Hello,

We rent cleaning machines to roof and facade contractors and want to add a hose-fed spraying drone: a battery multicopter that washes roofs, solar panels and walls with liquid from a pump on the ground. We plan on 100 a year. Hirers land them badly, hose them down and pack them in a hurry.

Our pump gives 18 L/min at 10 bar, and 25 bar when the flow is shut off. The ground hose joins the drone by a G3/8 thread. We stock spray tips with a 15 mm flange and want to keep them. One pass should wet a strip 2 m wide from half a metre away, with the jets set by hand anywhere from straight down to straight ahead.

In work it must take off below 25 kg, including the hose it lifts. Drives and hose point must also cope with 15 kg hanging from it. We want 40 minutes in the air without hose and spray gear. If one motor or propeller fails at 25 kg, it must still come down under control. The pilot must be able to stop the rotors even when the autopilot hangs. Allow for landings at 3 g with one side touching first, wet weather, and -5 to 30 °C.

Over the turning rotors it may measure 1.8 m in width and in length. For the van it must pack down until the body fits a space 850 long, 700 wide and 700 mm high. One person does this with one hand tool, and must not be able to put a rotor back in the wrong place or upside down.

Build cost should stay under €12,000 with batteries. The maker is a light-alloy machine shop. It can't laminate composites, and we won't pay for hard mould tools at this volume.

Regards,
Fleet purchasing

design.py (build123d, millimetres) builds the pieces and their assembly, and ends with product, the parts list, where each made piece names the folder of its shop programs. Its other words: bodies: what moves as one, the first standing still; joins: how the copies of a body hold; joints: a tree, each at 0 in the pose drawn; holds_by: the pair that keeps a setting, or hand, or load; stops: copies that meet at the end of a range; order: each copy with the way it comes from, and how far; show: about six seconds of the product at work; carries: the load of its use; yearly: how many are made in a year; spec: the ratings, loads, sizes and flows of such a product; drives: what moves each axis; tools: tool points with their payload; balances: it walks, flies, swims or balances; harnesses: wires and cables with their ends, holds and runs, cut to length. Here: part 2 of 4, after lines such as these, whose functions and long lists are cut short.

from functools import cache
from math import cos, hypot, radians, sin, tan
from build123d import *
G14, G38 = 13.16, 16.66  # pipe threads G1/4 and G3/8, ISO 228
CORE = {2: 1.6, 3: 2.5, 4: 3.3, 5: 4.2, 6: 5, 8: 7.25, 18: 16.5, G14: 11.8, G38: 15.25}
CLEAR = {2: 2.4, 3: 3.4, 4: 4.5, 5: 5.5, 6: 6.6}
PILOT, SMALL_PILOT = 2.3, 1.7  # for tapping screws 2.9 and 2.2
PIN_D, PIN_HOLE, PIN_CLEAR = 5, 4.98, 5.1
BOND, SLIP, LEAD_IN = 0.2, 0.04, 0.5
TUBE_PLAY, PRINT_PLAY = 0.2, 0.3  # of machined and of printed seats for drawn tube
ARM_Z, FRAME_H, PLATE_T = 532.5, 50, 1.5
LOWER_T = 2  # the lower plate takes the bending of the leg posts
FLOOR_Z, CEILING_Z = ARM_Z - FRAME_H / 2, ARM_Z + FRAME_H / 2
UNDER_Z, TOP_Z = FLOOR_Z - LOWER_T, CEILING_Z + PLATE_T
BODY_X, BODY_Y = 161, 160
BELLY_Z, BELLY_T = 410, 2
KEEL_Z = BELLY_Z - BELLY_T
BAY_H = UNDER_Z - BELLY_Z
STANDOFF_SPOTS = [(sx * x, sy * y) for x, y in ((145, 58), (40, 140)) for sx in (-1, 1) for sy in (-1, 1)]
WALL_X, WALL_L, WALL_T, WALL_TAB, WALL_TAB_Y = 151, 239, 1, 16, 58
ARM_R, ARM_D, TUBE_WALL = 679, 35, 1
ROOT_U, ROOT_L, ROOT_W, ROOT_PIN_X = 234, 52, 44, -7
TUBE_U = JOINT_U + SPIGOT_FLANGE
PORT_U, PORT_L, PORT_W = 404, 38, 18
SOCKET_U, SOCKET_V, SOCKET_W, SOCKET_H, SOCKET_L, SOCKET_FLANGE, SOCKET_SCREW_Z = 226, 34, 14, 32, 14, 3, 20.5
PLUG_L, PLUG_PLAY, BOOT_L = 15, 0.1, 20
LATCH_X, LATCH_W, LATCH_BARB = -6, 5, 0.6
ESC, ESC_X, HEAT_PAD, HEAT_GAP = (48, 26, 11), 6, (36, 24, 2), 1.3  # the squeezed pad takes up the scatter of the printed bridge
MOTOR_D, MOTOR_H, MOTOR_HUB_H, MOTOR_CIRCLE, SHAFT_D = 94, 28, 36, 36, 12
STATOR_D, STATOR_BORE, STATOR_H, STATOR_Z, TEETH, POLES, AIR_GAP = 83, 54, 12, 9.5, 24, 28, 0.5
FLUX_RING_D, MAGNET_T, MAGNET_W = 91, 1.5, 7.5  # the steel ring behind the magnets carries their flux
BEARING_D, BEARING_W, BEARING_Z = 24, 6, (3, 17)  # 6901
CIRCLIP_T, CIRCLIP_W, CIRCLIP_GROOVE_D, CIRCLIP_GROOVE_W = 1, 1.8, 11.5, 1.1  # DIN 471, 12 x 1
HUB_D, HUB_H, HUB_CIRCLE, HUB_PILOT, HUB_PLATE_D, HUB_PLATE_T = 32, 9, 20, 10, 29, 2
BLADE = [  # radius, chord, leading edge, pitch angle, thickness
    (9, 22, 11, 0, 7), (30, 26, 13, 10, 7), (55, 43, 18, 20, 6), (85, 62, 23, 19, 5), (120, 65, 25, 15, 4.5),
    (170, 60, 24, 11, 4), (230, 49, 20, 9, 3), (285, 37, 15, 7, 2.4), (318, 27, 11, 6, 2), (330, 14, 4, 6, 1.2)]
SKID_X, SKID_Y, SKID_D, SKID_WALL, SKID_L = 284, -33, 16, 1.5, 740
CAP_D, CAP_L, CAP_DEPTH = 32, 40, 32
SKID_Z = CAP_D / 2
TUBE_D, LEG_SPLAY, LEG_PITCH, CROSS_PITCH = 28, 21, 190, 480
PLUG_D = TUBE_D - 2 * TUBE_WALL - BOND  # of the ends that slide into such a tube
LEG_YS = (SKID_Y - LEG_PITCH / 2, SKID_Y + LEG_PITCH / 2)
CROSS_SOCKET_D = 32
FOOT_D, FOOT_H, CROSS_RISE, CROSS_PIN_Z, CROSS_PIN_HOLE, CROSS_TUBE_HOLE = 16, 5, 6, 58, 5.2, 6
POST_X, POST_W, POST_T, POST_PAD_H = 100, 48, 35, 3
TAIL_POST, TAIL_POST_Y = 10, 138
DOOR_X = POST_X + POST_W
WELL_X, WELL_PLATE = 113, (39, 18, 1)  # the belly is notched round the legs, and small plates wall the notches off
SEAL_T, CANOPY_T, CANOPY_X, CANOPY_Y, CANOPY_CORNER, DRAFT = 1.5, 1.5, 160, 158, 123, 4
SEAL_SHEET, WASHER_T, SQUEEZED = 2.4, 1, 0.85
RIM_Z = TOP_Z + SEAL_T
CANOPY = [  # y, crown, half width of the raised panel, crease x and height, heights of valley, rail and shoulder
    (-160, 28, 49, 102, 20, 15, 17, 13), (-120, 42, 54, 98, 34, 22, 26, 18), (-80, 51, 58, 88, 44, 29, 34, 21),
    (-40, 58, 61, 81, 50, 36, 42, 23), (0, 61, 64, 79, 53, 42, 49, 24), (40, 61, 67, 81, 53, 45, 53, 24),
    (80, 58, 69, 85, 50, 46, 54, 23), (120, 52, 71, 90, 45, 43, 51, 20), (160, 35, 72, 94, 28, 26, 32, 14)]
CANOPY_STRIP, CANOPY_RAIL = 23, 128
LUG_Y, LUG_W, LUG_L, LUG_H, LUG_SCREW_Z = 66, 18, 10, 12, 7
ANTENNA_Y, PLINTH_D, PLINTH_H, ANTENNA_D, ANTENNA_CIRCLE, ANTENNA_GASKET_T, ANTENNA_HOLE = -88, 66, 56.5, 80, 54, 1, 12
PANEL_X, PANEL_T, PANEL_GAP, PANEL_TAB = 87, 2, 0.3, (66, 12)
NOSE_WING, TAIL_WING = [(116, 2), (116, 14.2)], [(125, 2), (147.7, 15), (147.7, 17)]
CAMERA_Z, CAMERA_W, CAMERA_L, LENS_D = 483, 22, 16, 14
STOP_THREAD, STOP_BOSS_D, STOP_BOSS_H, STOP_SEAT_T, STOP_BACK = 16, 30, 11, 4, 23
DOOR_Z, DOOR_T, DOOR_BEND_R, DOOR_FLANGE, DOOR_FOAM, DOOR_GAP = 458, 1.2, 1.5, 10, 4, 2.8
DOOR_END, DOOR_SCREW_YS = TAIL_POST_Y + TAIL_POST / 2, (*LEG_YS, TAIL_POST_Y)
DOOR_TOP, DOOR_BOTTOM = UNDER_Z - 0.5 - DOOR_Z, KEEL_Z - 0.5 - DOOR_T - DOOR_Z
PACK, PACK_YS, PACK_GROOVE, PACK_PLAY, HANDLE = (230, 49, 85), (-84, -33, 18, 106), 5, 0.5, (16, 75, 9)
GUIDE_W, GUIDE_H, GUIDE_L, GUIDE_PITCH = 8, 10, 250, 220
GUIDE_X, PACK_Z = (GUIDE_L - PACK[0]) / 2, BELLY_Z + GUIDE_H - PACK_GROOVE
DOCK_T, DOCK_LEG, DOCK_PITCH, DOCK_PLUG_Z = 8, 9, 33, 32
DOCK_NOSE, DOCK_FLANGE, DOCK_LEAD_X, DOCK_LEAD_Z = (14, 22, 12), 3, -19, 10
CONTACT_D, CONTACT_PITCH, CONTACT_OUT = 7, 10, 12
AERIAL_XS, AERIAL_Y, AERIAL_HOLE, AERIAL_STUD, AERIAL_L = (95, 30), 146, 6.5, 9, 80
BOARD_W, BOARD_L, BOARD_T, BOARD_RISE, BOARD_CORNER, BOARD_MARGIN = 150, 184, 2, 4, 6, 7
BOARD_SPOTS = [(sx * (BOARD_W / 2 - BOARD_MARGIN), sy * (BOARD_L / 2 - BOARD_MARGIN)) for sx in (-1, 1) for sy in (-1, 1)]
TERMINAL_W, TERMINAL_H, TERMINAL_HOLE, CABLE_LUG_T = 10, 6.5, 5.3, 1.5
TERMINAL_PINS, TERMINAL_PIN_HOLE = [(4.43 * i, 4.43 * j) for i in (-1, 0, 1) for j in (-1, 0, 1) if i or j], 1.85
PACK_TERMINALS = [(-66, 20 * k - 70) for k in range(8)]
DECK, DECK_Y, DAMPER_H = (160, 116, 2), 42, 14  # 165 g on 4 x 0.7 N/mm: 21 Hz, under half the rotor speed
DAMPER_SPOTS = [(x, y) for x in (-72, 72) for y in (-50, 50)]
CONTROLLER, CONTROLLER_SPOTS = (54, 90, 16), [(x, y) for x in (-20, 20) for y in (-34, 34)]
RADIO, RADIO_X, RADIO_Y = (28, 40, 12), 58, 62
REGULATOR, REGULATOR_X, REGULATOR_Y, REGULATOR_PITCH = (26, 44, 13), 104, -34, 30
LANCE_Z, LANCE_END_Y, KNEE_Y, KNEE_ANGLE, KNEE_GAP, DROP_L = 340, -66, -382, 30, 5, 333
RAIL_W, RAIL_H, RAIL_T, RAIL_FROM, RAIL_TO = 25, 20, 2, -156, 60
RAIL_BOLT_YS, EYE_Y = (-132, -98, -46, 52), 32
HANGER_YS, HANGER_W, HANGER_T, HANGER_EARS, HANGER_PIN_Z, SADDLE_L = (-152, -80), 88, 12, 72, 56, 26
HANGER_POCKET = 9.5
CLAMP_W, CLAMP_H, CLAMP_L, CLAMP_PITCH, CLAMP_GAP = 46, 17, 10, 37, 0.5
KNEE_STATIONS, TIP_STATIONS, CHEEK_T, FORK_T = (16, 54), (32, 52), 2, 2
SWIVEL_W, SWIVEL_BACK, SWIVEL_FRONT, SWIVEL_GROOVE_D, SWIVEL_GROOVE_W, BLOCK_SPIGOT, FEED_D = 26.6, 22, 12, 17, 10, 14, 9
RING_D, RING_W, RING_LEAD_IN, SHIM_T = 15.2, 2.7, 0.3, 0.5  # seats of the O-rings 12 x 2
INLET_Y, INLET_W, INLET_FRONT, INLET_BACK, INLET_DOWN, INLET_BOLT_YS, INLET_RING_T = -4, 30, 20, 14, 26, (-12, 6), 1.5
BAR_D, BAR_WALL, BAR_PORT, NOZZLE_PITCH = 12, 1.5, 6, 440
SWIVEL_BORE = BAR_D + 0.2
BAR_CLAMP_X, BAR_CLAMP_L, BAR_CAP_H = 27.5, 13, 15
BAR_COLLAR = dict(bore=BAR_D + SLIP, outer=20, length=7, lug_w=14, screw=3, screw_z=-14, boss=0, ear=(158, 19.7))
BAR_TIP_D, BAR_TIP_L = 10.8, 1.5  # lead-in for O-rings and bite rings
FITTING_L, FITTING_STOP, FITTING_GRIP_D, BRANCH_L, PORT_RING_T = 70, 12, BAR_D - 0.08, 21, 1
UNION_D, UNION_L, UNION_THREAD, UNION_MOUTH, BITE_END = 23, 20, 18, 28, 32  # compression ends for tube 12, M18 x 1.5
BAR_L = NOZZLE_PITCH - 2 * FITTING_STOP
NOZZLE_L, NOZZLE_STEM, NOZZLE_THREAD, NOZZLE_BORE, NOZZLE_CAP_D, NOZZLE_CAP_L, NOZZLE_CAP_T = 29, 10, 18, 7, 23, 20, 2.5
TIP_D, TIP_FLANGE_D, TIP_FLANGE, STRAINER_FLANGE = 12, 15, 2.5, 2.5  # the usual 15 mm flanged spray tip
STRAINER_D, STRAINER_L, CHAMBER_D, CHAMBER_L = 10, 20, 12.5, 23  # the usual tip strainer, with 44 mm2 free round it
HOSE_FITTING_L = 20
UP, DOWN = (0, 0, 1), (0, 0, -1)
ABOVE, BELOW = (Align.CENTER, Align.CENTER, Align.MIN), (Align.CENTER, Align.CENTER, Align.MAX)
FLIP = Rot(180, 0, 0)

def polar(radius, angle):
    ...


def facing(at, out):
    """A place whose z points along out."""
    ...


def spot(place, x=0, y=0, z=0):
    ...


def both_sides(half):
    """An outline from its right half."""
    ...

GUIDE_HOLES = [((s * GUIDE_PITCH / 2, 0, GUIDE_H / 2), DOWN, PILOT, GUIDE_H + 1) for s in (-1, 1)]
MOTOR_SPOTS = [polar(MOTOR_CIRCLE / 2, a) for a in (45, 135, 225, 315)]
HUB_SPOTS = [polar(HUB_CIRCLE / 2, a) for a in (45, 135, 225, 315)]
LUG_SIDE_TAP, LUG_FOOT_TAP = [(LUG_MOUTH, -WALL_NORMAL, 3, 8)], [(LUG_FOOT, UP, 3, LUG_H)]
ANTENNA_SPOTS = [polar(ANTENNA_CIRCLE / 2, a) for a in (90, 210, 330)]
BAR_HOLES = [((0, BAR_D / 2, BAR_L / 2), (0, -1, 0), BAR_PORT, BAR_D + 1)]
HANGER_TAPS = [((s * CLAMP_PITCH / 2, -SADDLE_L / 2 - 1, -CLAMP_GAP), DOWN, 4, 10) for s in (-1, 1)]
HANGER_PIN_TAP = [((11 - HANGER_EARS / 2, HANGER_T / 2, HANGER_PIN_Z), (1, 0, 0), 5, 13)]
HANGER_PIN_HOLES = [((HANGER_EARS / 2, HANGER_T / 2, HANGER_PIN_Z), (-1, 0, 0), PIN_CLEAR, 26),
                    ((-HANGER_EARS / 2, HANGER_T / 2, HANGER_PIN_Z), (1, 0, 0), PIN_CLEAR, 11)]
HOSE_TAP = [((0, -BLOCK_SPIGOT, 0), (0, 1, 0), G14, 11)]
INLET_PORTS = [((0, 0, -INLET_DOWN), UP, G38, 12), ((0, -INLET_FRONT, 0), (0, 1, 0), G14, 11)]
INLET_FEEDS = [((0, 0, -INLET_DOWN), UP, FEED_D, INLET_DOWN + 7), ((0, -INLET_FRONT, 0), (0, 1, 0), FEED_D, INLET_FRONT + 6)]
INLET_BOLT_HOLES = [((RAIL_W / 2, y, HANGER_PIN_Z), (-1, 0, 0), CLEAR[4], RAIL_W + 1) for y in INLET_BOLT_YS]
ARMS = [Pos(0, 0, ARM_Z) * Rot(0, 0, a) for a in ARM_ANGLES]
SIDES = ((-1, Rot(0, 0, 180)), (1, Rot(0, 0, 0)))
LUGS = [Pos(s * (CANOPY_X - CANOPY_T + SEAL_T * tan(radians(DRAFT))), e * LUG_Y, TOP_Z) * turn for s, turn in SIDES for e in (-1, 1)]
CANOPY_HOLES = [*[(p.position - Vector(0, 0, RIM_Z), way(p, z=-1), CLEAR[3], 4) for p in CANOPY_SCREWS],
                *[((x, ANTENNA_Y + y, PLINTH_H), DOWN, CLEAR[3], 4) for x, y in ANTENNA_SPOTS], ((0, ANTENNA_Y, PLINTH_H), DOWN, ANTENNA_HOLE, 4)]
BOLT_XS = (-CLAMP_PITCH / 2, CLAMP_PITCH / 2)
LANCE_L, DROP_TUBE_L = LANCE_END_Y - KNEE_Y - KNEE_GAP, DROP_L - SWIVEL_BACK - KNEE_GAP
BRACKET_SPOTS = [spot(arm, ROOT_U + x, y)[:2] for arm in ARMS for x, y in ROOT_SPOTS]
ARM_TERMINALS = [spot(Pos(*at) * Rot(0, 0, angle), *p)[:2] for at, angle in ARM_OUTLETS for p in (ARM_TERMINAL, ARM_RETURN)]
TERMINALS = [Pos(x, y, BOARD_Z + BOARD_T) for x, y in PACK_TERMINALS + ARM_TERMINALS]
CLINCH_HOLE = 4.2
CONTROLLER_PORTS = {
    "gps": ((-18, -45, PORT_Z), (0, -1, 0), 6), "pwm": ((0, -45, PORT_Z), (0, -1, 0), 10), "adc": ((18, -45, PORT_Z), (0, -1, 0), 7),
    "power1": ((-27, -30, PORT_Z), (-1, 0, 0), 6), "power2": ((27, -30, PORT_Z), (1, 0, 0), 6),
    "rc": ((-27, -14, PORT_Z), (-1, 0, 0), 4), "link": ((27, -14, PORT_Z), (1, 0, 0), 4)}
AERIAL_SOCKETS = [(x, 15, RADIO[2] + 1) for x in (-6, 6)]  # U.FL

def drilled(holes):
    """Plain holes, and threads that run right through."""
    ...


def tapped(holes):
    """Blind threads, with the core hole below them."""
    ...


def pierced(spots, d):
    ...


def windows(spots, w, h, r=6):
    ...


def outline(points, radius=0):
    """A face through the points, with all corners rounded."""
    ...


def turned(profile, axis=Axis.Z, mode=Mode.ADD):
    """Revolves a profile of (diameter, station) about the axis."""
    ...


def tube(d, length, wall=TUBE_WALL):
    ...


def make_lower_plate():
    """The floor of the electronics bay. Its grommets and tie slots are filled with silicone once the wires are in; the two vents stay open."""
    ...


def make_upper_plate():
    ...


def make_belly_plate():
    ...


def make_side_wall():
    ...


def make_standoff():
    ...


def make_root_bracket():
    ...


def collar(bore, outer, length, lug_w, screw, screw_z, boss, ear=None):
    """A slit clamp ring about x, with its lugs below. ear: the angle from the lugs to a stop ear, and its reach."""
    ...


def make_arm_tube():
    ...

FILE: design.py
# Covers
def canopy_section(row, inset):
    """The hood's outline across x at one row, moved in by inset, with its creases rounded."""
    y, crown, panel, crease, crease_h, valley, rail, shoulder = row
    flank = 0.7 * valley + 0.3 * shoulder
    half = [(CANOPY_X + 4, -10), (CANOPY_X + 4, 1.25 * shoulder - 0.25 * flank), (CANOPY_RAIL + 11, flank), (CANOPY_RAIL + 4, rail),
            (CANOPY_RAIL - 4, rail), (CANOPY_RAIL - 10, valley), (crease + 11, valley + 1), (crease, crease_h), (panel + 5, crown - 7), (panel, crown - 2.5),
            (CANOPY_STRIP + 3, crown - 1.5), (CANOPY_STRIP, crown)]
    points = [Vector(x, y * (1 - 0.4 * inset / CANOPY_Y), z) for x, z in both_sides(half)]
    runs = [(b - a).normalized() for a, b in zip(points, points[1:])]
    inward = [Vector(-r.Z, 0, r.X) for r in (runs[0], *runs, runs[-1])]
    points = [p + (a + b) * (inset / (1 + a.dot(b))) for p, a, b in zip(points, inward, inward[1:])]
    edges, last = [], points[0]
    for before, corner, after in zip(points, points[1:], points[2:]):
        a, b = [corner + (p - corner).normalized() * min(5, 0.4 * (p - corner).length) for p in (before, after)]
        edges += [Edge.make_line(last, a), Edge.make_bezier(a, corner, b)]
        last = b
    return Wire([*edges, Edge.make_line(last, points[-1]), Edge.make_line(points[-1], points[0])])


def canopy_plan(inset):
    """The rim seen from above: its corners are cut off over the arm roots."""
    x, y, reach = CANOPY_X - inset, CANOPY_Y - inset, CANOPY_CORNER + CANOPY_Y - inset * 2 ** 0.5
    cheek = CANOPY_X - 6 - 0.92 * inset
    quarter = [(x, reach - cheek - 8 * (x - cheek)), (cheek, reach - cheek), (reach - y, y)]
    return outline(both_sides([*[(px, -py) for px, py in quarter[::-1]], *quarter]), 20 - inset)


@cache
def canopy_body(inset=0, skirt=0):
    with BuildPart() as part:
        add(Solid.make_loft([canopy_section(row, inset) for row in CANOPY]))
        extrude(Pos(0, 0, -skirt) * canopy_plan(inset - skirt * tan(radians(DRAFT))), 70 + skirt, taper=DRAFT, mode=Mode.INTERSECT)
        with BuildPart(Plane.XY.shift_origin((0, ANTENNA_Y, 0)).offset(PLINTH_H - inset)) as plinth:
            Cone(PLINTH_D / 2 + 4 - inset, PLINTH_D / 2 + 1 - inset, 22, align=BELOW)
            fillet(plinth.edges().sort_by(Axis.Z)[-1], 3.2 - inset)
    return part.part


def make_canopy():
    (outer_rim, *outer), (inner_rim, *inner) = (canopy_body(inset).faces().sort_by(Axis.Z) for inset in (0, CANOPY_T))
    with BuildPart() as part:
        add(Solid(Shell([*outer, *inner, Face(outer_rim.outer_wire(), [inner_rim.outer_wire()])])))
        drilled(CANOPY_HOLES)
    return part.part


def make_canopy_seal():
    with BuildPart() as part:
        with BuildSketch():
            add(canopy_plan(-1))
            add(canopy_plan(4.5), mode=Mode.SUBTRACT)
            with Locations(*[tuple(spot(lug, -LUG_W / 2)[:2]) for lug in LUGS]):
                Rectangle(LUG_W + 0.2, LUG_L + 1, mode=Mode.SUBTRACT)
        extrude(amount=SEAL_SHEET)
    return part.part


def make_canopy_lug():
    with BuildPart() as part:
        extrude(Plane.XZ * outline([(-LUG_W, 0), (0, 0), (-LUG_H * tan(radians(DRAFT)), LUG_H), (-LUG_W, LUG_H)]), LUG_L / 2, both=True)
        tapped(LUG_SIDE_TAP)
        drilled(LUG_FOOT_TAP)
    return part.part


def make_antenna_cap():
    r = ANTENNA_D / 2
    with BuildPart() as part:
        with BuildSketch(Plane.XZ):
            with BuildLine():
                Polyline((0, 15), (23.5, 13), (23.5, 0), (32, 0), (r - 0.5, 8))
                ThreePointArc((r - 0.5, 8), (r, 10), (r - 2, 12))
                ThreePointArc((r - 2, 12), (20, 15.7), (0, 17))
                Line((0, 17), (0, 15))
            make_face()
        revolve()
        drilled([((x, y, 0), UP, PILOT, 9) for x, y in ANTENNA_SPOTS])
    return part.part


def make_antenna_gasket():
    with BuildPart() as part:
        with BuildSketch():
            Circle(31.5)
            pierced([(0, 0)], ANTENNA_HOLE)
            pierced(ANTENNA_SPOTS, CLEAR[3])
        extrude(amount=ANTENNA_GASKET_T)
    return part.part


def bow(z, bulge, half, skin, back):
    """A level section of an end panel, bowed outward."""
    with BuildSketch(Plane.XY.offset(z)) as sketch:
        with BuildLine():
            ThreePointArc((-half, -skin), (0, -skin - bulge), (half, -skin))
            Polyline((half, -skin), (half, back), (-half, back), (-half, -skin))
        make_face()
    return sketch.sketch


def end_panel(height, wing):
    """A bowed shell with a crease and a shelf at the lower plate, wings beside the battery bay, and four screw tabs."""
    skin, crease, roof = PANEL_GAP + PANEL_T, UNDER_Z - KEEL_Z - PANEL_GAP, CEILING_Z - KEEL_Z
    roof_bulge = 7 - 6 * (roof - 1 - crease) / (height - crease)
    with BuildPart() as part:
        loft([bow(z, b, PANEL_X, skin, -PANEL_GAP) for z, b in ((0, 4), (crease, 7), (height, 1))], ruled=True)
        loft([bow(z, b - 0.4, PANEL_X - 4, PANEL_GAP + 0.4, 1) for z, b in ((PANEL_T, 4), (crease, 7), (roof - 1, roof_bulge))], ruled=True, mode=Mode.SUBTRACT)
        for z, bulge in ((crease, 6), (roof - 0.5, 0.5)):  # these two lips meet the edges of the plates
            extrude(bow(z, bulge, PANEL_X - 1, skin, 0), PANEL_T, dir=UP)
        (x, y), inner = wing[-1], [(px - 1, py + 1.8) for px, py in wing[:-2]]
        strip = [(PANEL_X, -skin), *wing, (x - 2, y), (x - 2, wing[-2][1] + 1.4), *inner[::-1], (PANEL_X, -PANEL_GAP)]
        for s in (-1, 1):
            extrude(outline([(s * px, py) for px, py in strip]), crease - 2.5)
        with BuildSketch(Plane.XY.offset(BELLY_T), Plane.XY.offset(roof - 10)):
            with Locations(*[(s * PANEL_TAB[0], 7) for s in (-1, 1)]):
                RectangleRounded(9, 20, 1)
        extrude(amount=10)
        drilled([((s * PANEL_TAB[0], PANEL_TAB[1], 0), UP, PILOT, height) for s in (-1, 1)])
    return part.part


def make_nose_panel():
    z, top = CAMERA_Z - KEEL_Z, RIM_Z + CANOPY[0][1] - KEEL_Z
    with BuildPart() as part:
        add(end_panel(top, NOSE_WING))
        brow = [(130, -5), (130, top - 13), (66, top - 11), (48, top - 2), (0, top - 0.5)]  # follows the lip of the canopy
        extrude(Plane.XZ * outline(both_sides(brow), 4), 30, both=True, mode=Mode.INTERSECT)
        with Locations(facing((0, -4, z), (0, -1, 0))):  # bezel
            Cone(14, 11, 6.5, align=ABOVE)
        with Locations(*[(s * (CAMERA_W / 2 + 1.5), 3, z) for s in (-1, 1)]):  # ears for the camera
            Box(3, 20, 12)
        drilled([((0, -11, z), (0, 1, 0), LENS_D + 0.5, 9), ((CAMERA_W, CAMERA_L / 2, z), (-1, 0, 0), CLEAR[2], 2 * CAMERA_W)])
    return part.part


def make_tail_panel():
    with BuildPart() as part:
        add(end_panel(TOP_Z - KEEL_Z, TAIL_WING))
        with Locations(facing((0, -STOP_BOSS_H, ARM_Z - KEEL_Z), (0, 1, 0))):  # the boss of the stop button runs into the shell all round
            Cylinder(STOP_BOSS_D / 2, STOP_BOSS_H - PANEL_T, align=ABOVE)
            Cylinder((STOP_THREAD + PRINT_PLAY) / 2, 2 * STOP_BOSS_H, mode=Mode.SUBTRACT)
            with Locations((0, 0, STOP_SEAT_T)):
                Cylinder(STOP_BOSS_D / 2 - PANEL_T, STOP_BOSS_H, align=ABOVE, mode=Mode.SUBTRACT)
    return part.part


def door_sketch(low, high):
    """The right door from outside, between two heights: notched for the legs and the screw of the tail post, and pierced for its screws."""
    with BuildSketch() as sketch:
        add(outline(both_sides([(DOOR_END, low), (DOOR_END, high)])))
        with Locations(*[(y, BELLY_Z - DOOR_Z) for y in (*LEG_YS, TAIL_POST_Y + 12)]):
            RectangleRounded(POST_T + 2, 2 * DOOR_FLANGE, 0.8, align=(Align.CENTER, Align.MAX), mode=Mode.SUBTRACT)
        pierced([(y, 0) for y in DOOR_SCREW_YS], CLEAR[5])
    return sketch.sketch


def make_side_door():
    """Its upper flange turns out under the lower plate, and its lower one in under the belly."""
    flange = DOOR_FLANGE - DOOR_T
    section = [(DOOR_TOP, 0), (DOOR_TOP, DOOR_FLANGE), (DOOR_TOP - DOOR_T, DOOR_FLANGE), (DOOR_TOP - DOOR_T, DOOR_T),
               (DOOR_BOTTOM, DOOR_T), (DOOR_BOTTOM, -flange), (DOOR_BOTTOM + DOOR_T, -flange), (DOOR_BOTTOM + DOOR_T, 0)]
    with BuildPart() as part:
        with BuildSketch(Plane.YZ) as side:
            add(outline(section))
            for corners, radius in ((section[0::4], DOOR_BEND_R + DOOR_T), (section[3::4], DOOR_BEND_R)):
                fillet([side.vertices().sort_by_distance(corner)[0] for corner in map(Vector, corners)], radius)
        extrude(amount=BODY_Y, both=True)
        extrude(door_sketch(DOOR_BOTTOM - 1, DOOR_TOP + 1), 2 * DOOR_FLANGE, both=True, mode=Mode.INTERSECT)
    return part.part


def make_side_cover():
    with BuildPart() as part:
        mirror(make_side_door(), Plane.YZ)
    return part.part


def make_door_seal():
    """Lines a door: it seals on posts and plates, and presses on the handles of the packs."""
    low, high = KEEL_Z - DOOR_Z, UNDER_Z - DOOR_Z
    with BuildPart() as part:
        with BuildSketch():
            add(outline(both_sides([(DOOR_END, low), (DOOR_END, high)]), 1))
            windows([(y, low) for y in LEG_YS], 18, 12, 5)
            pierced([(y, 0) for y in DOOR_SCREW_YS], CLEAR[5])
        extrude(amount=DOOR_FOAM)
    return part.part


def make_well_plate():
    return pad(*WELL_PLATE)


# Battery bay and electronics
def make_pack_guide():
    with BuildPart() as part:
        Box(GUIDE_L, GUIDE_W, GUIDE_H)
        drilled(GUIDE_HOLES)
    return part.part


def make_pack_dock():
    """Stands between belly and lower plate; it stops a pack and carries its plug."""
    with BuildPart() as part:
        with BuildSketch(Plane.YZ):
            Rectangle(DOCK_PITCH + DOCK_LEG, BAY_H, align=(Align.CENTER, Align.MIN))
            windows([(0, DOCK_PLUG_Z + s * (BAY_H + 14)) for s in (-1, 1)], DOCK_PITCH - DOCK_LEG, 2 * BAY_H)
            windows([(0, DOCK_PLUG_Z)], DOCK_NOSE[1] + 1, DOCK_NOSE[2] + 1, 4)
        extrude(amount=-DOCK_T)
        for y in (-DOCK_PITCH / 2, DOCK_PITCH / 2):
            drilled([((-DOCK_T / 2, y, 0), UP, PILOT, 10), ((-DOCK_T / 2, y, BAY_H), DOWN, PILOT, 10), ((0, y, DOCK_PLUG_Z), (-1, 0, 0), PILOT, DOCK_T)])
    return part.part


def pad(width, length, thickness):
    with BuildPart() as part:
        with BuildSketch():
            RectangleRounded(width, length, 1.5)
        extrude(amount=thickness)
    return part.part


def make_avionics_deck():
    with BuildPart() as part:
        with BuildSketch():
            RectangleRounded(*DECK[:2], 8)
            pierced(DAMPER_SPOTS + CONTROLLER_SPOTS, CLEAR[3])
            windows([(0, 0)], 28, 54)
        extrude(amount=DECK[2])
    return part.part


def make_power_board():
    with BuildPart() as part:
        with BuildSketch():
            RectangleRounded(BOARD_W, BOARD_L, BOARD_CORNER)
            pierced(BOARD_SPOTS, 3.2)
            pierced(PACK_TERMINALS + ARM_TERMINALS, TERMINAL_HOLE)
            pierced([spot(terminal, *pin)[:2] for terminal in TERMINALS for pin in TERMINAL_PINS], TERMINAL_PIN_HOLE)
        extrude(amount=BOARD_T)
    return part.part


def make_board_frame():
    """Lies round the standoffs, and backs the board's rim where terminals are tightened and plugs pushed in."""
    with BuildPart() as part:
        with BuildSketch():
            RectangleRounded(BOARD_W + 4, BOARD_L + 4, BOARD_CORNER + 2)
            windows([(0, 0)], BOARD_W - 6, BOARD_L - 6)
            with Locations(*BOARD_SPOTS):
                RectangleRounded(2 * BOARD_MARGIN, 2 * BOARD_MARGIN, 4)
            pierced(BOARD_SPOTS, CLINCH_HOLE + 2 * PRINT_PLAY)
        extrude(amount=BOARD_RISE)
        with BuildSketch():  # a rib round the board, which also dams water on the floor
            RectangleRounded(BOARD_W + 4, BOARD_L + 4, BOARD_CORNER + 2)
            windows([(0, 0)], BOARD_W + 1, BOARD_L + 1, BOARD_CORNER)
        extrude(amount=2 * BOARD_RISE)
    return part.part


# Spray tool
RAIL_HOLES = [*[((0, y, 0), DOWN, CLEAR[4], 4) for y in RAIL_BOLT_YS], ((0, EYE_Y, 0), DOWN, CLEAR[6], 4),
              *[((RAIL_W / 2, y + HANGER_T / 2, LANCE_Z + HANGER_PIN_Z - KEEL_Z), (-1, 0, 0), PIN_CLEAR, RAIL_W + 1) for y in HANGER_YS],
              *[((x, INLET_Y + y, LANCE_Z + z - KEEL_Z), *hole) for (x, y, z), *hole in INLET_BOLT_HOLES]]


def make_lance_rail():
    with BuildPart() as part:
        with BuildSketch(Plane.XZ.offset(-RAIL_TO)):
            Rectangle(RAIL_W, RAIL_H, align=(Align.CENTER, Align.MAX))
            with Locations((0, -RAIL_T)):
                Rectangle(RAIL_W - 2 * RAIL_T, RAIL_H, align=(Align.CENTER, Align.MAX), mode=Mode.SUBTRACT)
        extrude(amount=RAIL_TO - RAIL_FROM)
        drilled(RAIL_HOLES)
    return part.part


def make_lance_hanger():
    side, ear, notch, top = HANGER_W / 2, HANGER_EARS / 2, RAIL_W / 2 + 0.15, KEEL_Z - LANCE_Z - 0.5
    with BuildPart() as part:
        extrude(Plane.XZ * outline(both_sides([(side, -20), (side, 36), (ear, 48), (ear, top), (notch, top), (notch, 43)]), 4.2), -HANGER_T)
        with BuildSketch(Plane.XZ):  # saddle
            with Locations((0, -CLAMP_GAP)):
                Rectangle(CLAMP_W, CLAMP_H, align=(Align.CENTER, Align.MAX))
        extrude(amount=SADDLE_L)
        with BuildSketch(Plane.XZ.offset(-HANGER_T)):  # pocket behind
            add(outline(both_sides([(18, 18), (18, -17), (side - 3, -17), (side - 3, 34), (ear - 3, 40)]), 4.2))
        extrude(amount=HANGER_POCKET, mode=Mode.SUBTRACT)
        Cylinder((TUBE_D + TUBE_PLAY) / 2, 4 * SADDLE_L, rotation=(90, 0, 0), mode=Mode.SUBTRACT)
        tapped(HANGER_TAPS)
        drilled(HANGER_PIN_HOLES + HANGER_PIN_TAP)
    return part.part


def clamp_holes(height):
    return [((x, 0, height), DOWN, CLEAR[4], height - CLAMP_GAP) for x in BOLT_XS]


def clamp(bore, height, length):
    """One half of a split clamp round y."""
    with BuildPart() as part:
        with BuildSketch(Plane.XZ) as side:
            with Locations((0, CLAMP_GAP)):
                Rectangle(CLAMP_W, height - CLAMP_GAP, align=(Align.CENTER, Align.MIN))
            fillet(side.vertices().group_by(Axis.Y)[-1], 1)
            Circle(bore / 2, mode=Mode.SUBTRACT)
        extrude(amount=length / 2, both=True)
        drilled(clamp_holes(height))
    return part.part


def make_hanger_cap():
    return clamp(TUBE_D + SLIP, CLAMP_H, SADDLE_L - 2)


def make_clamp_half():
    return clamp(TUBE_D + SLIP, CLAMP_H, CLAMP_L)


def make_bar_clamp():
    return clamp(BAR_D + SLIP, CLAMP_H, BAR_CLAMP_L)


def make_bar_clamp_cap():
    return clamp(BAR_D + SLIP, BAR_CAP_H, BAR_CLAMP_L)


def make_lance_tube():
    return tube(TUBE_D, LANCE_L)


def make_drop_tube():
    return tube(TUBE_D, DROP_TUBE_L)


def make_knee_cheek():
    """Drawn flat: x runs aft along the level tube, y is up."""
    side, end, mitre = CLAMP_W / 2 + 2, KNEE_STATIONS[1] + 8, tan(radians(KNEE_ANGLE / 2))
    drop = Rot(0, 0, KNEE_ANGLE)
    with BuildPart() as part:
        with BuildSketch():
            add(outline([(end, -side), (end, side), (-side * mitre, side), spot(drop, -end, side)[:2], spot(drop, -end, -side)[:2], (side * mitre, -side)], 6))
            pierced([p for s in KNEE_STATIONS for z in BOLT_XS for p in ((s, z), spot(drop, -s, z)[:2])], CLEAR[4])
            pierced([(sum(KNEE_STATIONS) / 2, 0), spot(drop, -sum(KNEE_STATIONS) / 2)[:2]], 22)
        extrude(amount=CHEEK_T)
    return part.part


def make_fork_plate():
    with BuildPart() as part:
        with BuildSketch():
            add(outline(both_sides([(19, -13), (22, -32), (33, -32), (36, -12), (36, 10), (25, 60)]), 4))
            pierced([(x, y) for x in BOLT_XS for y in TIP_STATIONS] + [(s * BAR_CLAMP_X, y) for s in (-1, 1) for y in BOLT_XS], CLEAR[4])
        extrude(amount=FORK_T)
    return part.part


def make_inlet_block():
    """Its tongue is bolted in the rail, which takes the swing of the ground hose; both fittings are drawn tight on sealing washers."""
    tongue, top = RAIL_W / 2 - RAIL_T - 0.1, KEEL_Z - RAIL_T - LANCE_Z - 0.5
    with BuildPart() as part:
        with BuildSketch(Plane.XZ.offset(-INLET_BACK)) as front:
            add(outline(both_sides([(INLET_W / 2, -INLET_DOWN), (INLET_W / 2, 10), (tongue, 20), (tongue, top)])))
            fillet(front.vertices().filter_by_position(Axis.Y, 0, 30), 8)
            chamfer(front.vertices().group_by(Axis.Y)[-1], 1)
            with Locations((0, 33)):
                SlotOverall(28, 12, rotation=90, mode=Mode.SUBTRACT)
        extrude(amount=INLET_BACK + INLET_FRONT)
        tapped(INLET_PORTS)
        drilled(INLET_FEEDS + INLET_BOLT_HOLES)
    return part.part


SWIVEL_FEED = [((0, -BLOCK_SPIGOT, 0), (0, 1, 0), FEED_D, BLOCK_SPIGOT + SWIVEL_BACK - 4)]


def make_swivel_block():
    half = SWIVEL_W / 2
    with BuildPart() as part:
        with BuildSketch(Plane.YZ) as side:
            add(outline([(0, -CLAMP_H), (SWIVEL_BACK + SWIVEL_FRONT, -CLAMP_H), (SWIVEL_BACK + SWIVEL_FRONT, 12), (0, 15)]))
            fillet(side.vertices().group_by(Axis.X)[-1], 9)
        extrude(amount=half, both=True)
        turned([(0, 0), (PLUG_D, 0), (PLUG_D, LEAD_IN - BLOCK_SPIGOT), (PLUG_D - 1, -BLOCK_SPIGOT), (0, -BLOCK_SPIGOT)], Axis.Y)
        tapped(HOSE_TAP)
        with Locations(facing((0, SWIVEL_BACK, 0), (1, 0, 0))):  # the groove feeds the bar at any angle
            Cylinder(SWIVEL_BORE / 2, SWIVEL_W, mode=Mode.SUBTRACT)
            Cylinder(SWIVEL_GROOVE_D / 2, SWIVEL_GROOVE_W, mode=Mode.SUBTRACT)
        drilled([((s * half, SWIVEL_BACK, 0), (-s, 0, 0), RING_D, RING_W) for s in (-1, 1)] + SWIVEL_FEED)
        chamfer([face.inner_wires()[0].edge() for face in part.faces().filter_by(Plane.YZ) if abs(face.center().X) > half - 0.1], RING_LEAD_IN)
    return part.part


def make_outer_bar():
    bore = BAR_D - 2 * BAR_WALL
    with BuildPart() as part:
        turned([(bore, 0), (BAR_TIP_D, 0), (BAR_D, BAR_TIP_L), (BAR_D, BAR_L - BAR_TIP_L), (BAR_TIP_D, BAR_L), (bore, BAR_L)])
    return part.part


def make_centre_bar():
    with BuildPart() as part:
        add(make_outer_bar())
        drilled(BAR_HOLES)
    return part.part


def make_bar_collar():
    return collar(**BAR_COLLAR)


NOZZLE_RELIEF, NOZZLE_GRIP, NOZZLE_GRIP_D, NOZZLE_NECKS = 2.5, 11, 19, (11.2, 15.8)
NOZZLE_FLATS = 17  # for the spanner that seats the sealing washer


def make_nozzle_body():
    low = -NOZZLE_GRIP - NOZZLE_RELIEF
    with BuildPart() as part:
        turned([(NOZZLE_BORE, NOZZLE_STEM), (G14 - 2, NOZZLE_STEM), (G14, NOZZLE_STEM - 1), (G14, NOZZLE_RELIEF), (NOZZLE_NECKS[0], NOZZLE_RELIEF),
                (NOZZLE_NECKS[0], 0), (NOZZLE_GRIP_D, 0), (NOZZLE_GRIP_D, -NOZZLE_GRIP), (NOZZLE_NECKS[1], -NOZZLE_GRIP), (NOZZLE_NECKS[1], low),
                (NOZZLE_THREAD, low), (NOZZLE_THREAD, 1 - NOZZLE_L), (NOZZLE_THREAD - 2, -NOZZLE_L), (CHAMBER_D, -NOZZLE_L),
                (CHAMBER_D, CHAMBER_L - NOZZLE_L), (NOZZLE_BORE, CHAMBER_L - NOZZLE_L + 0.3 * (CHAMBER_D - NOZZLE_BORE))])
        with BuildSketch():
            Circle(NOZZLE_GRIP_D)
            Rectangle(3 * NOZZLE_GRIP_D, NOZZLE_FLATS, mode=Mode.SUBTRACT)
        extrude(amount=-NOZZLE_GRIP, mode=Mode.SUBTRACT)
    return part.part


CAP_THREAD_L, CAP_HOLE = 14, TIP_D + 0.3


def make_nozzle_cap():
    top, core = NOZZLE_CAP_L - NOZZLE_CAP_T, CORE[NOZZLE_THREAD]
    with BuildPart() as part:
        turned([(CAP_HOLE, 0), (CAP_HOLE, -NOZZLE_CAP_T), (NOZZLE_CAP_D - 4, -NOZZLE_CAP_T), (NOZZLE_CAP_D, 2 - NOZZLE_CAP_T), (NOZZLE_CAP_D, top - 1), (NOZZLE_CAP_D - 2, top),
                (NOZZLE_THREAD, top), (NOZZLE_THREAD, top - CAP_THREAD_L), (core, top - CAP_THREAD_L), (core, 0)])
    return part.part


END_PLUG = [(BAR_D - 2, FITTING_STOP - FITTING_L / 2), (BAR_D, FITTING_STOP - FITTING_L / 2 + 1), (BAR_D, 0.5), (17, 0.5), (17, 3)]


def make_end_plug():
    with BuildPart() as part:
        turned([(0, END_PLUG[0][1]), *END_PLUG, (0, END_PLUG[-1][1])])
    return part.part

# Bought
def make_motor_base():
    top = BEARING_Z[1] + BEARING_W
    with BuildPart() as part:
        turned([(BEARING_D, 0), (88, 0), (90, 1), (90, 3.5), (86, 3.5), (86, 2), (44, 2), (44, 8), (29, 8), (29, 13), (STATOR_BORE - 3, 13), (STATOR_BORE - 3, STATOR_Z),
                (STATOR_BORE, STATOR_Z), (STATOR_BORE, STATOR_Z + STATOR_H), (STATOR_BORE - 3, STATOR_Z + STATOR_H), (STATOR_BORE - 3, 15), (29, 15), (29, top),
                (BEARING_D, top), (BEARING_D, BEARING_Z[1]), (21, BEARING_Z[1]), (21, BEARING_Z[0] + BEARING_W), (BEARING_D, BEARING_Z[0] + BEARING_W)])
        drilled([((x, y, 0), UP, 4, 8) for x, y in MOTOR_SPOTS])
    return part.part


def make_motor_stator():
    with BuildPart() as part:
        with BuildSketch():
            Circle(STATOR_D / 2)
            Circle(STATOR_D / 2 - 1.5, mode=Mode.SUBTRACT)
            with PolarLocations(STATOR_D / 2, TEETH, 180 / TEETH):
                Rectangle(5, 2, mode=Mode.SUBTRACT)
            with PolarLocations(35, TEETH):
                Rectangle(12, 3.5)
            Circle(STATOR_BORE / 2 + 3)
            Circle(STATOR_BORE / 2, mode=Mode.SUBTRACT)
        extrude(amount=STATOR_H)
    return part.part


def make_motor_winding():
    with BuildPart() as part:
        with Locations((0, 0, STATOR_H / 2)), PolarLocations(35, TEETH):
            Box(9, 7.4, STATOR_H + 5)
            Box(9, 3.5, STATOR_H, mode=Mode.SUBTRACT)
        turned([(63, -4), (68, -4), (68, -2), (63, -2)])
    return part.part


def make_motor_bell():
    seat = BEARING_Z[1] + BEARING_W
    groove = [(SHAFT_D, BEARING_Z[0] - CIRCLIP_GROOVE_W), (CIRCLIP_GROOVE_D, BEARING_Z[0] - CIRCLIP_GROOVE_W), (CIRCLIP_GROOVE_D, BEARING_Z[0]), (SHAFT_D, BEARING_Z[0])]
    with BuildPart() as part:
        turned([(0, 1), (SHAFT_D, 1), *groove, (SHAFT_D, seat), (15, seat), (15, 25), (84, 25), (FLUX_RING_D, 22.5), (FLUX_RING_D, 4.5),
                (MOTOR_D, 4.5), (MOTOR_D, 24), (MOTOR_D - 3, 26.5),
                (MOTOR_D - 10, MOTOR_H), (72, MOTOR_H), (70, MOTOR_H - 1), (40, MOTOR_H - 1), (30, MOTOR_H + 1), (30, MOTOR_HUB_H), (HUB_PILOT - SLIP, MOTOR_HUB_H),
                (HUB_PILOT - SLIP, MOTOR_HUB_H + 4.5), (HUB_PILOT - 1, MOTOR_HUB_H + 5), (0, MOTOR_HUB_H + 5)])
        with Locations((0, 0, MOTOR_H - 1)), PolarLocations(27, 12):  # cooling ribs
            Box(19, 3, 2)
        drilled([((x, y, MOTOR_HUB_H), DOWN, 3, 8) for x, y in HUB_SPOTS])
    return part.part


def make_motor_magnets():
    with BuildPart() as part:
        with BuildSketch():
            Circle(FLUX_RING_D / 2)
            Circle(STATOR_D / 2 + AIR_GAP + MAGNET_T, mode=Mode.SUBTRACT)
            with PolarLocations(STATOR_D / 2 + AIR_GAP, POLES):
                Rectangle(MAGNET_T + 0.4, MAGNET_W, align=(Align.MIN, Align.CENTER))
        extrude(amount=STATOR_H)
    return part.part


def make_motor_bearing_outer():
    return tube(BEARING_D, BEARING_W, 4)


def make_motor_bearing_inner():
    return tube(15.8, BEARING_W, 1.9)


def make_motor_retainer():  # a circlip that takes the rotor's pull, without its gap and lugs
    return tube(CIRCLIP_GROOVE_D + 2 * CIRCLIP_W, CIRCLIP_T, CIRCLIP_W)


def aerofoil(radius, chord, lead, angle, thick):
    plane = Plane((radius, 0, 0), x_dir=(0, *polar(1, angle)), z_dir=(1, 0, 0))
    camber = 0.04 * chord if angle else 0
    stations = ((1, 0.12), (0.7, 0.6), (0.35, 1), (0.1, 0.75), (0.02, 0.36))  # share of the chord, share of the thickness
    upper, lower = ([(lead - f * chord, camber * (4 * f * (1 - f) - 0.7) + s * t * thick / 2) for f, t in stations] for s in (1, -1))
    points = [plane.from_local_coords(p) for p in (*upper, (lead, -0.7 * camber), *lower[::-1])]
    return Wire([Edge.make_spline(points, parameters=[0, 3, 6.5, 9, 10, 10.6, 11.2, 12.2, 14.7, 18.2, 21.2]), Edge.make_line(points[-1], points[0])])


@cache
def make_propeller_ccw():
    with BuildPart() as part:
        Cylinder(HUB_D / 2, HUB_H, rotation=(0, 0, 90))
        with PolarLocations(0, 2):
            add(Solid.make_loft([aerofoil(*row) for row in BLADE]))
        drilled([((0, 0, HUB_H), DOWN, HUB_PILOT, 2 * HUB_H), *[((x, y, HUB_H), DOWN, 3.2, 2 * HUB_H) for x, y in HUB_SPOTS]])
    return part.part


def make_propeller_cw():
    with BuildPart() as part:
        mirror(make_propeller_ccw(), Plane.XZ)
    return part.part


# Bought: electrics
def case(size, ports=None, screws=()):
    """A small housing on z = 0, with JST GH sockets in its sides and M3 threads below."""
    with BuildPart() as part:
        with BuildSketch():
            RectangleRounded(*size[:2], 2.5)
        extrude(amount=size[2])
        chamfer(part.edges().group_by(Axis.Z)[-1], 1)
        for at, out, pins in (ports or {}).values():
            with Locations(Plane(at, x_dir=UP, z_dir=out).location):
                Box(4.6, 1.25 * pins + 1.7, 6.4, mode=Mode.SUBTRACT)
        drilled([((x, y, 0), UP, 3, 5.5) for x, y in screws])
    return part.part


def make_speed_controller():
    with BuildPart() as part:
        add(case(ESC))
        with Locations((0, 0, ESC[2])), GridLocations(0, 4, 1, 5):
            Box(ESC[0] - 10, 2, 3, mode=Mode.SUBTRACT)
    return part.part


def make_flight_controller():
    with BuildPart() as part:
        add(case(CONTROLLER, CONTROLLER_PORTS, CONTROLLER_SPOTS))
        add(Pos(0, 0, CONTROLLER[2]) * case((38, 38, 14)))  # the damped block of inertial sensors
    return part.part


def radio(ports):
    with BuildPart() as part:
        add(case(RADIO, ports))
        with Locations(*AERIAL_SOCKETS):
            Cylinder(1, 1, align=BELOW)
    return part.part


def make_regulator():
    return case(REGULATOR, screws=[(0, e * REGULATOR_PITCH / 2) for e in (-1, 1)])


def make_satellite_receiver():
    with BuildPart() as part:
        Cylinder(22, 12, align=ABOVE)
        fillet(part.edges().sort_by(Axis.Z)[-1], 3)
    return part.part


def make_camera():
    with BuildPart() as part:
        with BuildSketch(Plane.XZ):
            RectangleRounded(CAMERA_W, CAMERA_W, 2)
        extrude(amount=-CAMERA_L)
        turned([(0, 0), (12, 0), (12, -3), (LENS_D, -3), (LENS_D, -10), (11, -10), (8, -7.5), (5, -8.3), (0, -8.6)], Axis.Y)
        drilled([((s * CAMERA_W / 2, CAMERA_L / 2, 0), (-s, 0, 0), 2, 4) for s in (-1, 1)])
    return part.part


def make_aerial():
    with BuildPart() as part:
        turned([(0, AERIAL_STUD), (6, AERIAL_STUD), (6, 0), (12, 0), (12, -3), (9, -3), (9, -18), (0, -18)])
        with Locations(facing((0, 0, -18), (1, 0, -1))):
            Sphere(5.5)
            Cone(4.5, 3, AERIAL_L, align=ABOVE)
    return part.part


def make_stop_button():
    with BuildPart() as part:
        turned([(0, 4 - STOP_BACK), (STOP_THREAD, 4 - STOP_BACK), (STOP_THREAD, 0), (21, 0), (21, 4), (13, 4), (13, 9), (26, 9), (26, 15), (0, 15)])
        fillet(part.edges().sort_by(Axis.Z)[-1], 3)
        with Locations((-2, 0, -STOP_BACK), (2, 0, -STOP_BACK)):
            Box(2, 0.6, 4, align=ABOVE)
        with Locations((0, 0, 3 - STOP_BACK)):  # the resistor across the contact
            Box(2.4, 1.2, 1.2)
    return part.part


def panel_nut(d, flats):
    with BuildPart() as part:
        with BuildSketch():
            RegularPolygon(flats / 2, 6, major_radius=False)
            Circle(d / 2, mode=Mode.SUBTRACT)
        extrude(amount=3)
    return part.part


def make_battery():
    (length, _, height), (across, span, bar), half = PACK, HANDLE, (GUIDE_W + PACK_PLAY) / 2
    with BuildPart() as part:
        Box(*PACK, align=ABOVE)
        fillet(part.edges().filter_by(Axis.X), 4)
        with BuildSketch(Plane.XY, Plane.XY.offset(height)):  # guide grooves, flared at the leading end
            add(outline(both_sides([(half + 3, length / 2), (half, length / 2 - 12), (half, -length / 2)])), rotation=90)
        extrude(amount=PACK_GROOVE, both=True, mode=Mode.SUBTRACT)
        with BuildSketch(Plane.XZ):  # handle
            with Locations((0, height / 2)):
                RectangleRounded(DOOR_X, span, bar, align=(Align.MIN, Align.CENTER))
                RectangleRounded(2 * (DOOR_X - bar), span - 2 * bar, 4, mode=Mode.SUBTRACT)
        extrude(amount=across / 2, both=True)
        with BuildSketch(Plane.YZ.offset(-length / 2)):  # socket
            with Locations((0, BELLY_Z + DOCK_PLUG_Z - PACK_Z)):
                RectangleRounded(DOCK_NOSE[1] + 0.2, DOCK_NOSE[2] + 0.2, 4)
        extrude(amount=DOCK_NOSE[0] + 1, mode=Mode.SUBTRACT)
        drilled([((-length / 2, s * CONTACT_PITCH / 2, BELLY_Z + DOCK_PLUG_Z - PACK_Z), (1, 0, 0), CONTACT_D, DOCK_NOSE[0] + CONTACT_OUT + 1) for s in (-1, 1)])
        with Locations((length / 2, 16, height / 2)):  # the cap over the balance and thermistor socket
            Box(3, 9, 28)
    return part.part


def make_pack_plug():
    back = -DOCK_T - DOCK_FLANGE
    with BuildPart() as part:
        with BuildSketch(Plane.YZ.offset(-DOCK_T)):
            RectangleRounded(*DOCK_NOSE[1:], 4)
        extrude(amount=DOCK_T + DOCK_NOSE[0])
        chamfer(part.edges().group_by(Axis.X)[-1], 1.5)
        with BuildSketch(Plane.YZ.offset(back)):
            RectangleRounded(DOCK_PITCH + 8, 2 * DOCK_LEAD_Z, 4)
            pierced([(s * DOCK_PITCH / 2, 0) for s in (-1, 1)], CLEAR[3])
        extrude(amount=DOCK_FLANGE)
        with Locations((DOCK_LEAD_X, 0, 0)):
            Box(2 * (back - DOCK_LEAD_X), DOCK_NOSE[1], 2 * DOCK_LEAD_Z)
        drilled([((DOCK_LEAD_X, s * CONTACT_PITCH / 2, 0), (1, 0, 0), CONTACT_D, DOCK_NOSE[0] - DOCK_LEAD_X) for s in (-1, 1)])
    return part.part


def make_pack_contact():
    tip = DOCK_NOSE[0] + CONTACT_OUT
    with BuildPart() as part:
        turned([(0, DOCK_LEAD_X), (CONTACT_D, DOCK_LEAD_X), (CONTACT_D, tip - 2), (CONTACT_D - 3, tip), (0, tip)], Axis.X)
    return part.part


def make_power_terminal():
    with BuildPart() as part:
        Box(TERMINAL_W, TERMINAL_W, TERMINAL_H, align=ABOVE)
        with Locations(*TERMINAL_PINS):
            Box(1.1, 1.1, BOARD_T + 0.5, align=BELOW)
        drilled([((0, 0, 0), UP, 5, TERMINAL_H)])
    return part.part


def make_damper():
    with BuildPart() as part:
        half = [(0, 0), (10, 0), (10, 3), (14, 6)]
        turned([*half, *[(d, DAMPER_H - z) for d, z in half[::-1]]])  # drawn without its hollow
        drilled([((0, 0, 0), UP, 3, 4.4), ((0, 0, DAMPER_H), DOWN, 3, 4.4)])
    return part.part


def make_arm_socket():
    with BuildPart() as part:
        with BuildSketch(Plane.YZ):
            RectangleRounded(SOCKET_W, SOCKET_H, 3)
        extrude(amount=-SOCKET_L)
        with BuildSketch(Plane.YZ):
            RectangleRounded(SOCKET_W + 4, 47, 6)
            pierced([(0, s * SOCKET_SCREW_Z) for s in (-1, 1)], CLEAR[2])
        extrude(amount=SOCKET_FLANGE)
        with BuildSketch(Plane.YZ.offset(SOCKET_FLANGE)):
            RectangleRounded(SOCKET_W - 3, SOCKET_H - 3, 2)
        extrude(amount=-10.5, mode=Mode.SUBTRACT)
        with Locations((SOCKET_FLANGE + LATCH_X + PLUG_PLAY / 2, 0, 0)):  # pockets for the latches
            Box(4, LATCH_W + 0.4, SOCKET_H - 1.4, align=(Align.MAX, Align.CENTER, Align.CENTER), mode=Mode.SUBTRACT)
    return part.part


def make_arm_plug():
    """Two latches snap into the socket, and let go when the plug is squeezed between finger and thumb."""
    tongue = (SOCKET_H - 3 - PLUG_PLAY) / 2
    with BuildPart() as part:
        with BuildSketch(Plane.YZ):
            RectangleRounded(SOCKET_W - 3 - PLUG_PLAY, 2 * tongue, 2)
        extrude(amount=-10)
        with BuildSketch(Plane.YZ):
            RectangleRounded(SOCKET_W + 2, SOCKET_H + 4, 5)
        extrude(amount=PLUG_L)
        fillet(part.edges().group_by(Axis.X)[-1], 1.5)
        with BuildSketch(Plane.XZ):
            for s in (-1, 1):
                add(outline([(LATCH_X - 3, s * tongue), (LATCH_X, s * tongue), (LATCH_X, s * (tongue + LATCH_BARB))]))
        extrude(amount=LATCH_W / 2, both=True)
        with Locations((0, 0, tongue - 2), (0, 0, 2 - tongue)):
            Box(22, 2 * SOCKET_W, 1, mode=Mode.SUBTRACT)
    return part.part


def make_plug_boot():
    with BuildPart() as part:
        for x, h in ((0, SOCKET_H - 2), (8, SOCKET_H - 5), (BOOT_L, 14)):
            with BuildSketch(Plane.YZ.offset(x)):
                RectangleRounded(SOCKET_W - 1.5, h, 5)
        loft(ruled=True)
    return part.part


def make_arm_grommet():
    arm = make_arm_tube()
    with BuildPart() as part:
        with BuildSketch(Plane.XZ):
            SlotOverall(PORT_L + 4, PORT_W + 4)
        extrude(amount=-ARM_D)
        turned([(ARM_D - 4, -PORT_L), (ARM_D + 3, -PORT_L), (ARM_D + 3, PORT_L), (ARM_D - 4, PORT_L)], Axis.X, Mode.INTERSECT)
        with Locations((TUBE_U - PORT_U, 0, 0)):
            add(arm, mode=Mode.SUBTRACT)
        with BuildSketch(Plane.XZ):
            SlotOverall(PORT_L - 3, PORT_W - 3)
        extrude(amount=-ARM_D, mode=Mode.SUBTRACT)
    return part.part


def grommet(hole, bore):
    lip, top = hole + 4, LOWER_T + 1.5
    with BuildPart() as part:
        turned([(bore, -1.5), (lip, -1.5), (lip, 0), (hole, 0), (hole, LOWER_T), (lip, LOWER_T), (lip, top), (bore, top)])
    return part.part


def make_navigation_lamp():
    with BuildPart() as part:
        turned([(0, -8), (8, -8), (8, 0), (12, 0), (12, 9), (0, 9)])
        fillet(part.edges().sort_by(Axis.Z)[-1], 4)
    return part.part


# Bought: gear and spray fittings
def make_skid_cap():
    ribs = [(d, z + dz) for z in (2, 11, 20) for d, dz in ((CAP_D, 0), (CAP_D, 6), (CAP_D - 2, 7.5))]
    with BuildPart() as part:
        turned([(SKID_D - 0.4, 0), (CAP_D - 5, 0), *ribs, (CAP_D, 29), (CAP_D, CAP_L), (0, CAP_L), (0, CAP_DEPTH), (SKID_D - 0.4, CAP_DEPTH)])
        fillet(part.edges().sort_by(Axis.Z)[-1], 7)
    return part.part


def make_rubber_foot():
    with BuildPart() as part:
        Cone(0.42 * FOOT_D, FOOT_D / 2, FOOT_H, align=BELOW)
    return part.part


def make_cross_pin():
    tip = -CROSS_SOCKET_D - 4
    with BuildPart() as part:
        turned([(0, tip), (PIN_D - 1.5, tip), (PIN_D, tip + 1), (PIN_D, 0), (8, 0), (8, 1.5), (6, 3), (6, 5), (11, 6.5), (11, 8), (0, 8)])
        with Locations((PIN_D / 2 - 0.7, 0, -CROSS_SOCKET_D - 1)):  # sprung ball
            Sphere(1.2)
    return part.part


def make_nozzle_tee():
    half = [(FEED_D, FITTING_STOP), (BAR_D + 0.1, FITTING_STOP), (BAR_D + 0.1, UNION_MOUTH - 5), (14.1, UNION_MOUTH), (UNION_THREAD, UNION_MOUTH), (UNION_THREAD, 14), (19, 13)]
    with BuildPart() as part:
        Cylinder(8.5, BRANCH_L, align=BELOW)
        turned([*half, *[(d, -x) for d, x in half[::-1]]], Axis.X)
        drilled([((-FITTING_STOP, 0, 0), (1, 0, 0), FEED_D, 2 * FITTING_STOP), ((0, 0, -BRANCH_L), UP, G14, NOZZLE_STEM + 2), ((0, 0, -BRANCH_L), UP, 8, BRANCH_L)])
    return part.part


def make_bite_ring():
    with BuildPart() as part:
        turned([(FITTING_GRIP_D, UNION_MOUTH - 4), (12.5, UNION_MOUTH - 4), (14.9, UNION_MOUTH + 2), (14.9, BITE_END), (FITTING_GRIP_D, BITE_END)])
    return part.part


def make_union_nut():
    end = FITTING_L / 2
    with BuildPart() as part:
        turned([(UNION_THREAD, end - UNION_L), (UNION_D, end - UNION_L), (UNION_D, end - 1), (UNION_D - 2, end), (BAR_D + 0.2, end), (BAR_D + 0.2, BITE_END), (UNION_THREAD, BITE_END)])
        with Locations((0, 0, end)), PolarLocations(UNION_D / 2 + 0.8, 12):  # flutes
            Cylinder(1.6, 2 * (UNION_L - 3), mode=Mode.SUBTRACT)
    return part.part


def make_nozzle_tip():
    with BuildPart() as part:
        turned([(6, 0), (TIP_FLANGE_D, 0), (TIP_FLANGE_D, -TIP_FLANGE), (TIP_D, -TIP_FLANGE), (TIP_D, -13), (8, -16), (1.6, -16), (1.6, -12), (6, -9)])
        extrude(Plane.YZ * outline([(0, -13.5), (-1, -16.5), (1, -16.5)]), TIP_D, both=True, mode=Mode.SUBTRACT)  # the vee spreads the fan
    return part.part


def make_strainer():
    with BuildPart() as part:
        turned([(7, -STRAINER_FLANGE), (TIP_FLANGE_D, -STRAINER_FLANGE), (TIP_FLANGE_D, 0), (STRAINER_D, 0), (STRAINER_D, STRAINER_L), (0, STRAINER_L),
                (0, STRAINER_L - 1.5), (7, STRAINER_L - 1.5)])
        with Locations((0, 0, STRAINER_L / 2)):  # the mesh over these windows isn't drawn
            Box(2 * STRAINER_D, 5, STRAINER_L - 4, mode=Mode.SUBTRACT)
    return part.part


def make_hose_fitting():
    with BuildPart() as part:
        turned([(8, -9), (G14, -9), (G14, 0), (20, 0), (20, 17), (16, 17), (16, HOSE_FITTING_L), (12, HOSE_FITTING_L), (12, 3), (8, 3)])
    return part.part


def make_hose_coupling():
    with BuildPart() as part:
        with BuildSketch():
            RegularPolygon(11, 6, major_radius=False)
        extrude(amount=7)
        turned([(0, -10), (G38, -10), (G38, 0), (15, 0), (15, 14), (12.5, 15.5), (12.5, 18), (15, 19.5), (15, 22), (13, 23), (13, 30), (0, 30)])
        drilled([((0, 0, 30), DOWN, FEED_D, 40)])
    return part.part


def make_hose_anchor():
    with BuildPart() as part:
        Cone(10, 8, 8.5, align=ABOVE)
        with Locations((0, 0, 18.2)):
            Torus(14, 4, rotation=(0, 90, 0))
        drilled([((0, 0, 0), UP, 6, 10)])
    return part.part


def o_ring(bore, cord):
    with BuildPart() as part:
        Torus((bore + cord) / 2, cord / 2)
    return part.part


def make_backing_shim():
    return tube(18, SHIM_T, 2.95)


# Bought: fasteners
def make_canopy_washer():
    return tube(7.2, WASHER_T, 2)


def screw(d, length, head, key=0):
    """head: its outline as (diameter, height), from the bearing face up."""
    with BuildPart() as part:
        turned([(0, -length), (0.77 * d, -length), (d, 0.12 * d - length), *head, (0, head[-1][1])])
        if key:
            with BuildSketch(Plane.XY.offset(head[-1][1])):
                RegularPolygon(key / 2, 6, major_radius=False)
            extrude(amount=-0.55 * key, mode=Mode.SUBTRACT)
    return part.part


@cache
def cap_screw(d, length):
    across, key = {2: (3.8, 1.5), 3: (5.5, 2.5), 4: (7, 3), 5: (8.5, 4)}[d]
    return screw(d, length, [(d, 0), (across, 0), (across, 0.9 * d), (0.9 * across, d)], key)


@cache
def button_screw(d, length):
    return screw(d, length, [(d, 0), (1.9 * d, 0), (1.9 * d, 0.08 * d), (1.73 * d, 0.22 * d), (0.85 * d, 0.55 * d)], {3: 2, 4: 2.5, 5: 3, 6: 4}[d])


@cache
def sunk_screw(d, length):
    return screw(d, length, [(d, -0.62 * d), (2.24 * d, 0)], 2.5)


@cache
def thumb_screw(d, length):
    return screw(d, length, [(d, 0), (15, 0), (16, 0.5), (16, 3), (15, 3.5)])


def make_door_screw():
    """Its shoulder seats on the post, and so sets the squeeze of the foam."""
    shoulder = DOOR_T + DOOR_GAP
    return screw(4, shoulder + 8, [(4, -shoulder), (5, -shoulder), (5, 0), (15, 0), (16, 0.5), (16, 3), (15, 3.5)])


@cache
def set_screw(d, length):
    return screw(d, length, [(d, 0)], d / 2)


@cache
def tapping_screw(d, length):
    with BuildPart() as part:
        turned([(0, -length), (0.2 * d, -length), (d, 0.8 * d - length), (d, 0), (1.9 * d, 0), (1.9 * d, 0.48 * d), (1.25 * d, 0.83 * d), (0, 0.83 * d)])
        with Locations((0, 0, 0.83 * d)), PolarLocations(0, 2, angular_range=180):
            Box(d, 0.2 * d, 0.9 * d, mode=Mode.SUBTRACT)
    return part.part


@cache
def lock_nut(d):
    flats = {3: 5.5, 4: 7}[d]
    with BuildPart() as part:
        with BuildSketch():
            RegularPolygon(flats / 2, 6, major_radius=False)
        extrude(amount=0.8 * d)
        Cylinder(0.45 * flats, d + 1, align=ABOVE)
        drilled([((0, 0, 0), UP, d, d + 1)])
    return part.part


def make_wing_nut():
    with BuildPart() as part:
        Cone(4, 3.2, 5.2, align=ABOVE)
        extrude(Plane.XZ * outline(both_sides([(3.5, 1.9), (10, 8), (9, 10.4), (6.5, 10.4), (2.6, 5)])), 0.8, both=True)
        drilled([((0, 0, 0), UP, 4, 6)])
    return part.part


@cache
def dowel(length):
    with BuildPart() as part:
        Cylinder(PIN_D / 2, length, align=ABOVE)
        chamfer(part.edges().filter_by(GeomType.CIRCLE), 0.5)
    return part.part


@cache
def clinch_standoff(length):
    return tube(CLINCH_HOLE, length, (CLINCH_HOLE - 3) / 2)


if __name__ == "__main__":
    def at(piece, places):
        return [place * piece for place in places]

    def within(frames, *places):
        return [frame * place for frame in frames for place in places]

    def from_above(spots, z):
        return [Pos(x, y, z) for x, y in spots]

    def from_below(spots, z):
        return [Pos(x, y, z) * FLIP for x, y in spots]

    def bolts(z):
        return [Pos(x, 0, z) for x in BOLT_XS]

    def nuts(z):
        return [Pos(x, 0, z) * FLIP for x in BOLT_XS]

    def pinch(sizes):
        return facing((0, sizes["lug_w"] / 2 - 1, sizes["screw_z"]), (0, 1, 0))

    def skid_ends(e):
        return [facing((s * SKID_X, SKID_Y + e * (SKID_L / 2 - CAP_DEPTH), SKID_Z), (0, e, 0)) for s in (-1, 1)]

    FORWARD, ACROSS = Rot(90, 0, 0), Rot(0, 90, 0)
    assembly = Compound(children=[
        Pos(0, 0, UNDER_Z) * make_lower_plate(),  # Lower plate
        Pos(0, 0, CEILING_Z) * make_upper_plate(),  # Upper plate
        Pos(0, 0, KEEL_Z) * make_belly_plate(),  # Belly plate
        *at(make_side_wall(), [turn * Pos(WALL_X, 0, ARM_Z) * Plane.YZ.location for _, turn in SIDES]),  # Side wall
        *at(make_standoff(), from_above(STANDOFF_SPOTS, FLOOR_Z)),  # Standoff
        *at(button_screw(3, 8), from_below(STANDOFF_SPOTS, UNDER_Z) + from_above(STANDOFF_SPOTS, TOP_Z)),  # Standoff screw, thread lock
        *at(make_root_bracket(), within(ARMS, Pos(ROOT_U, 0, 0))),  # Root bracket
        *at(button_screw(4, 8), from_below(BRACKET_SPOTS, UNDER_Z) + from_above(BRACKET_SPOTS, TOP_Z)),  # Bracket screw, thread lock
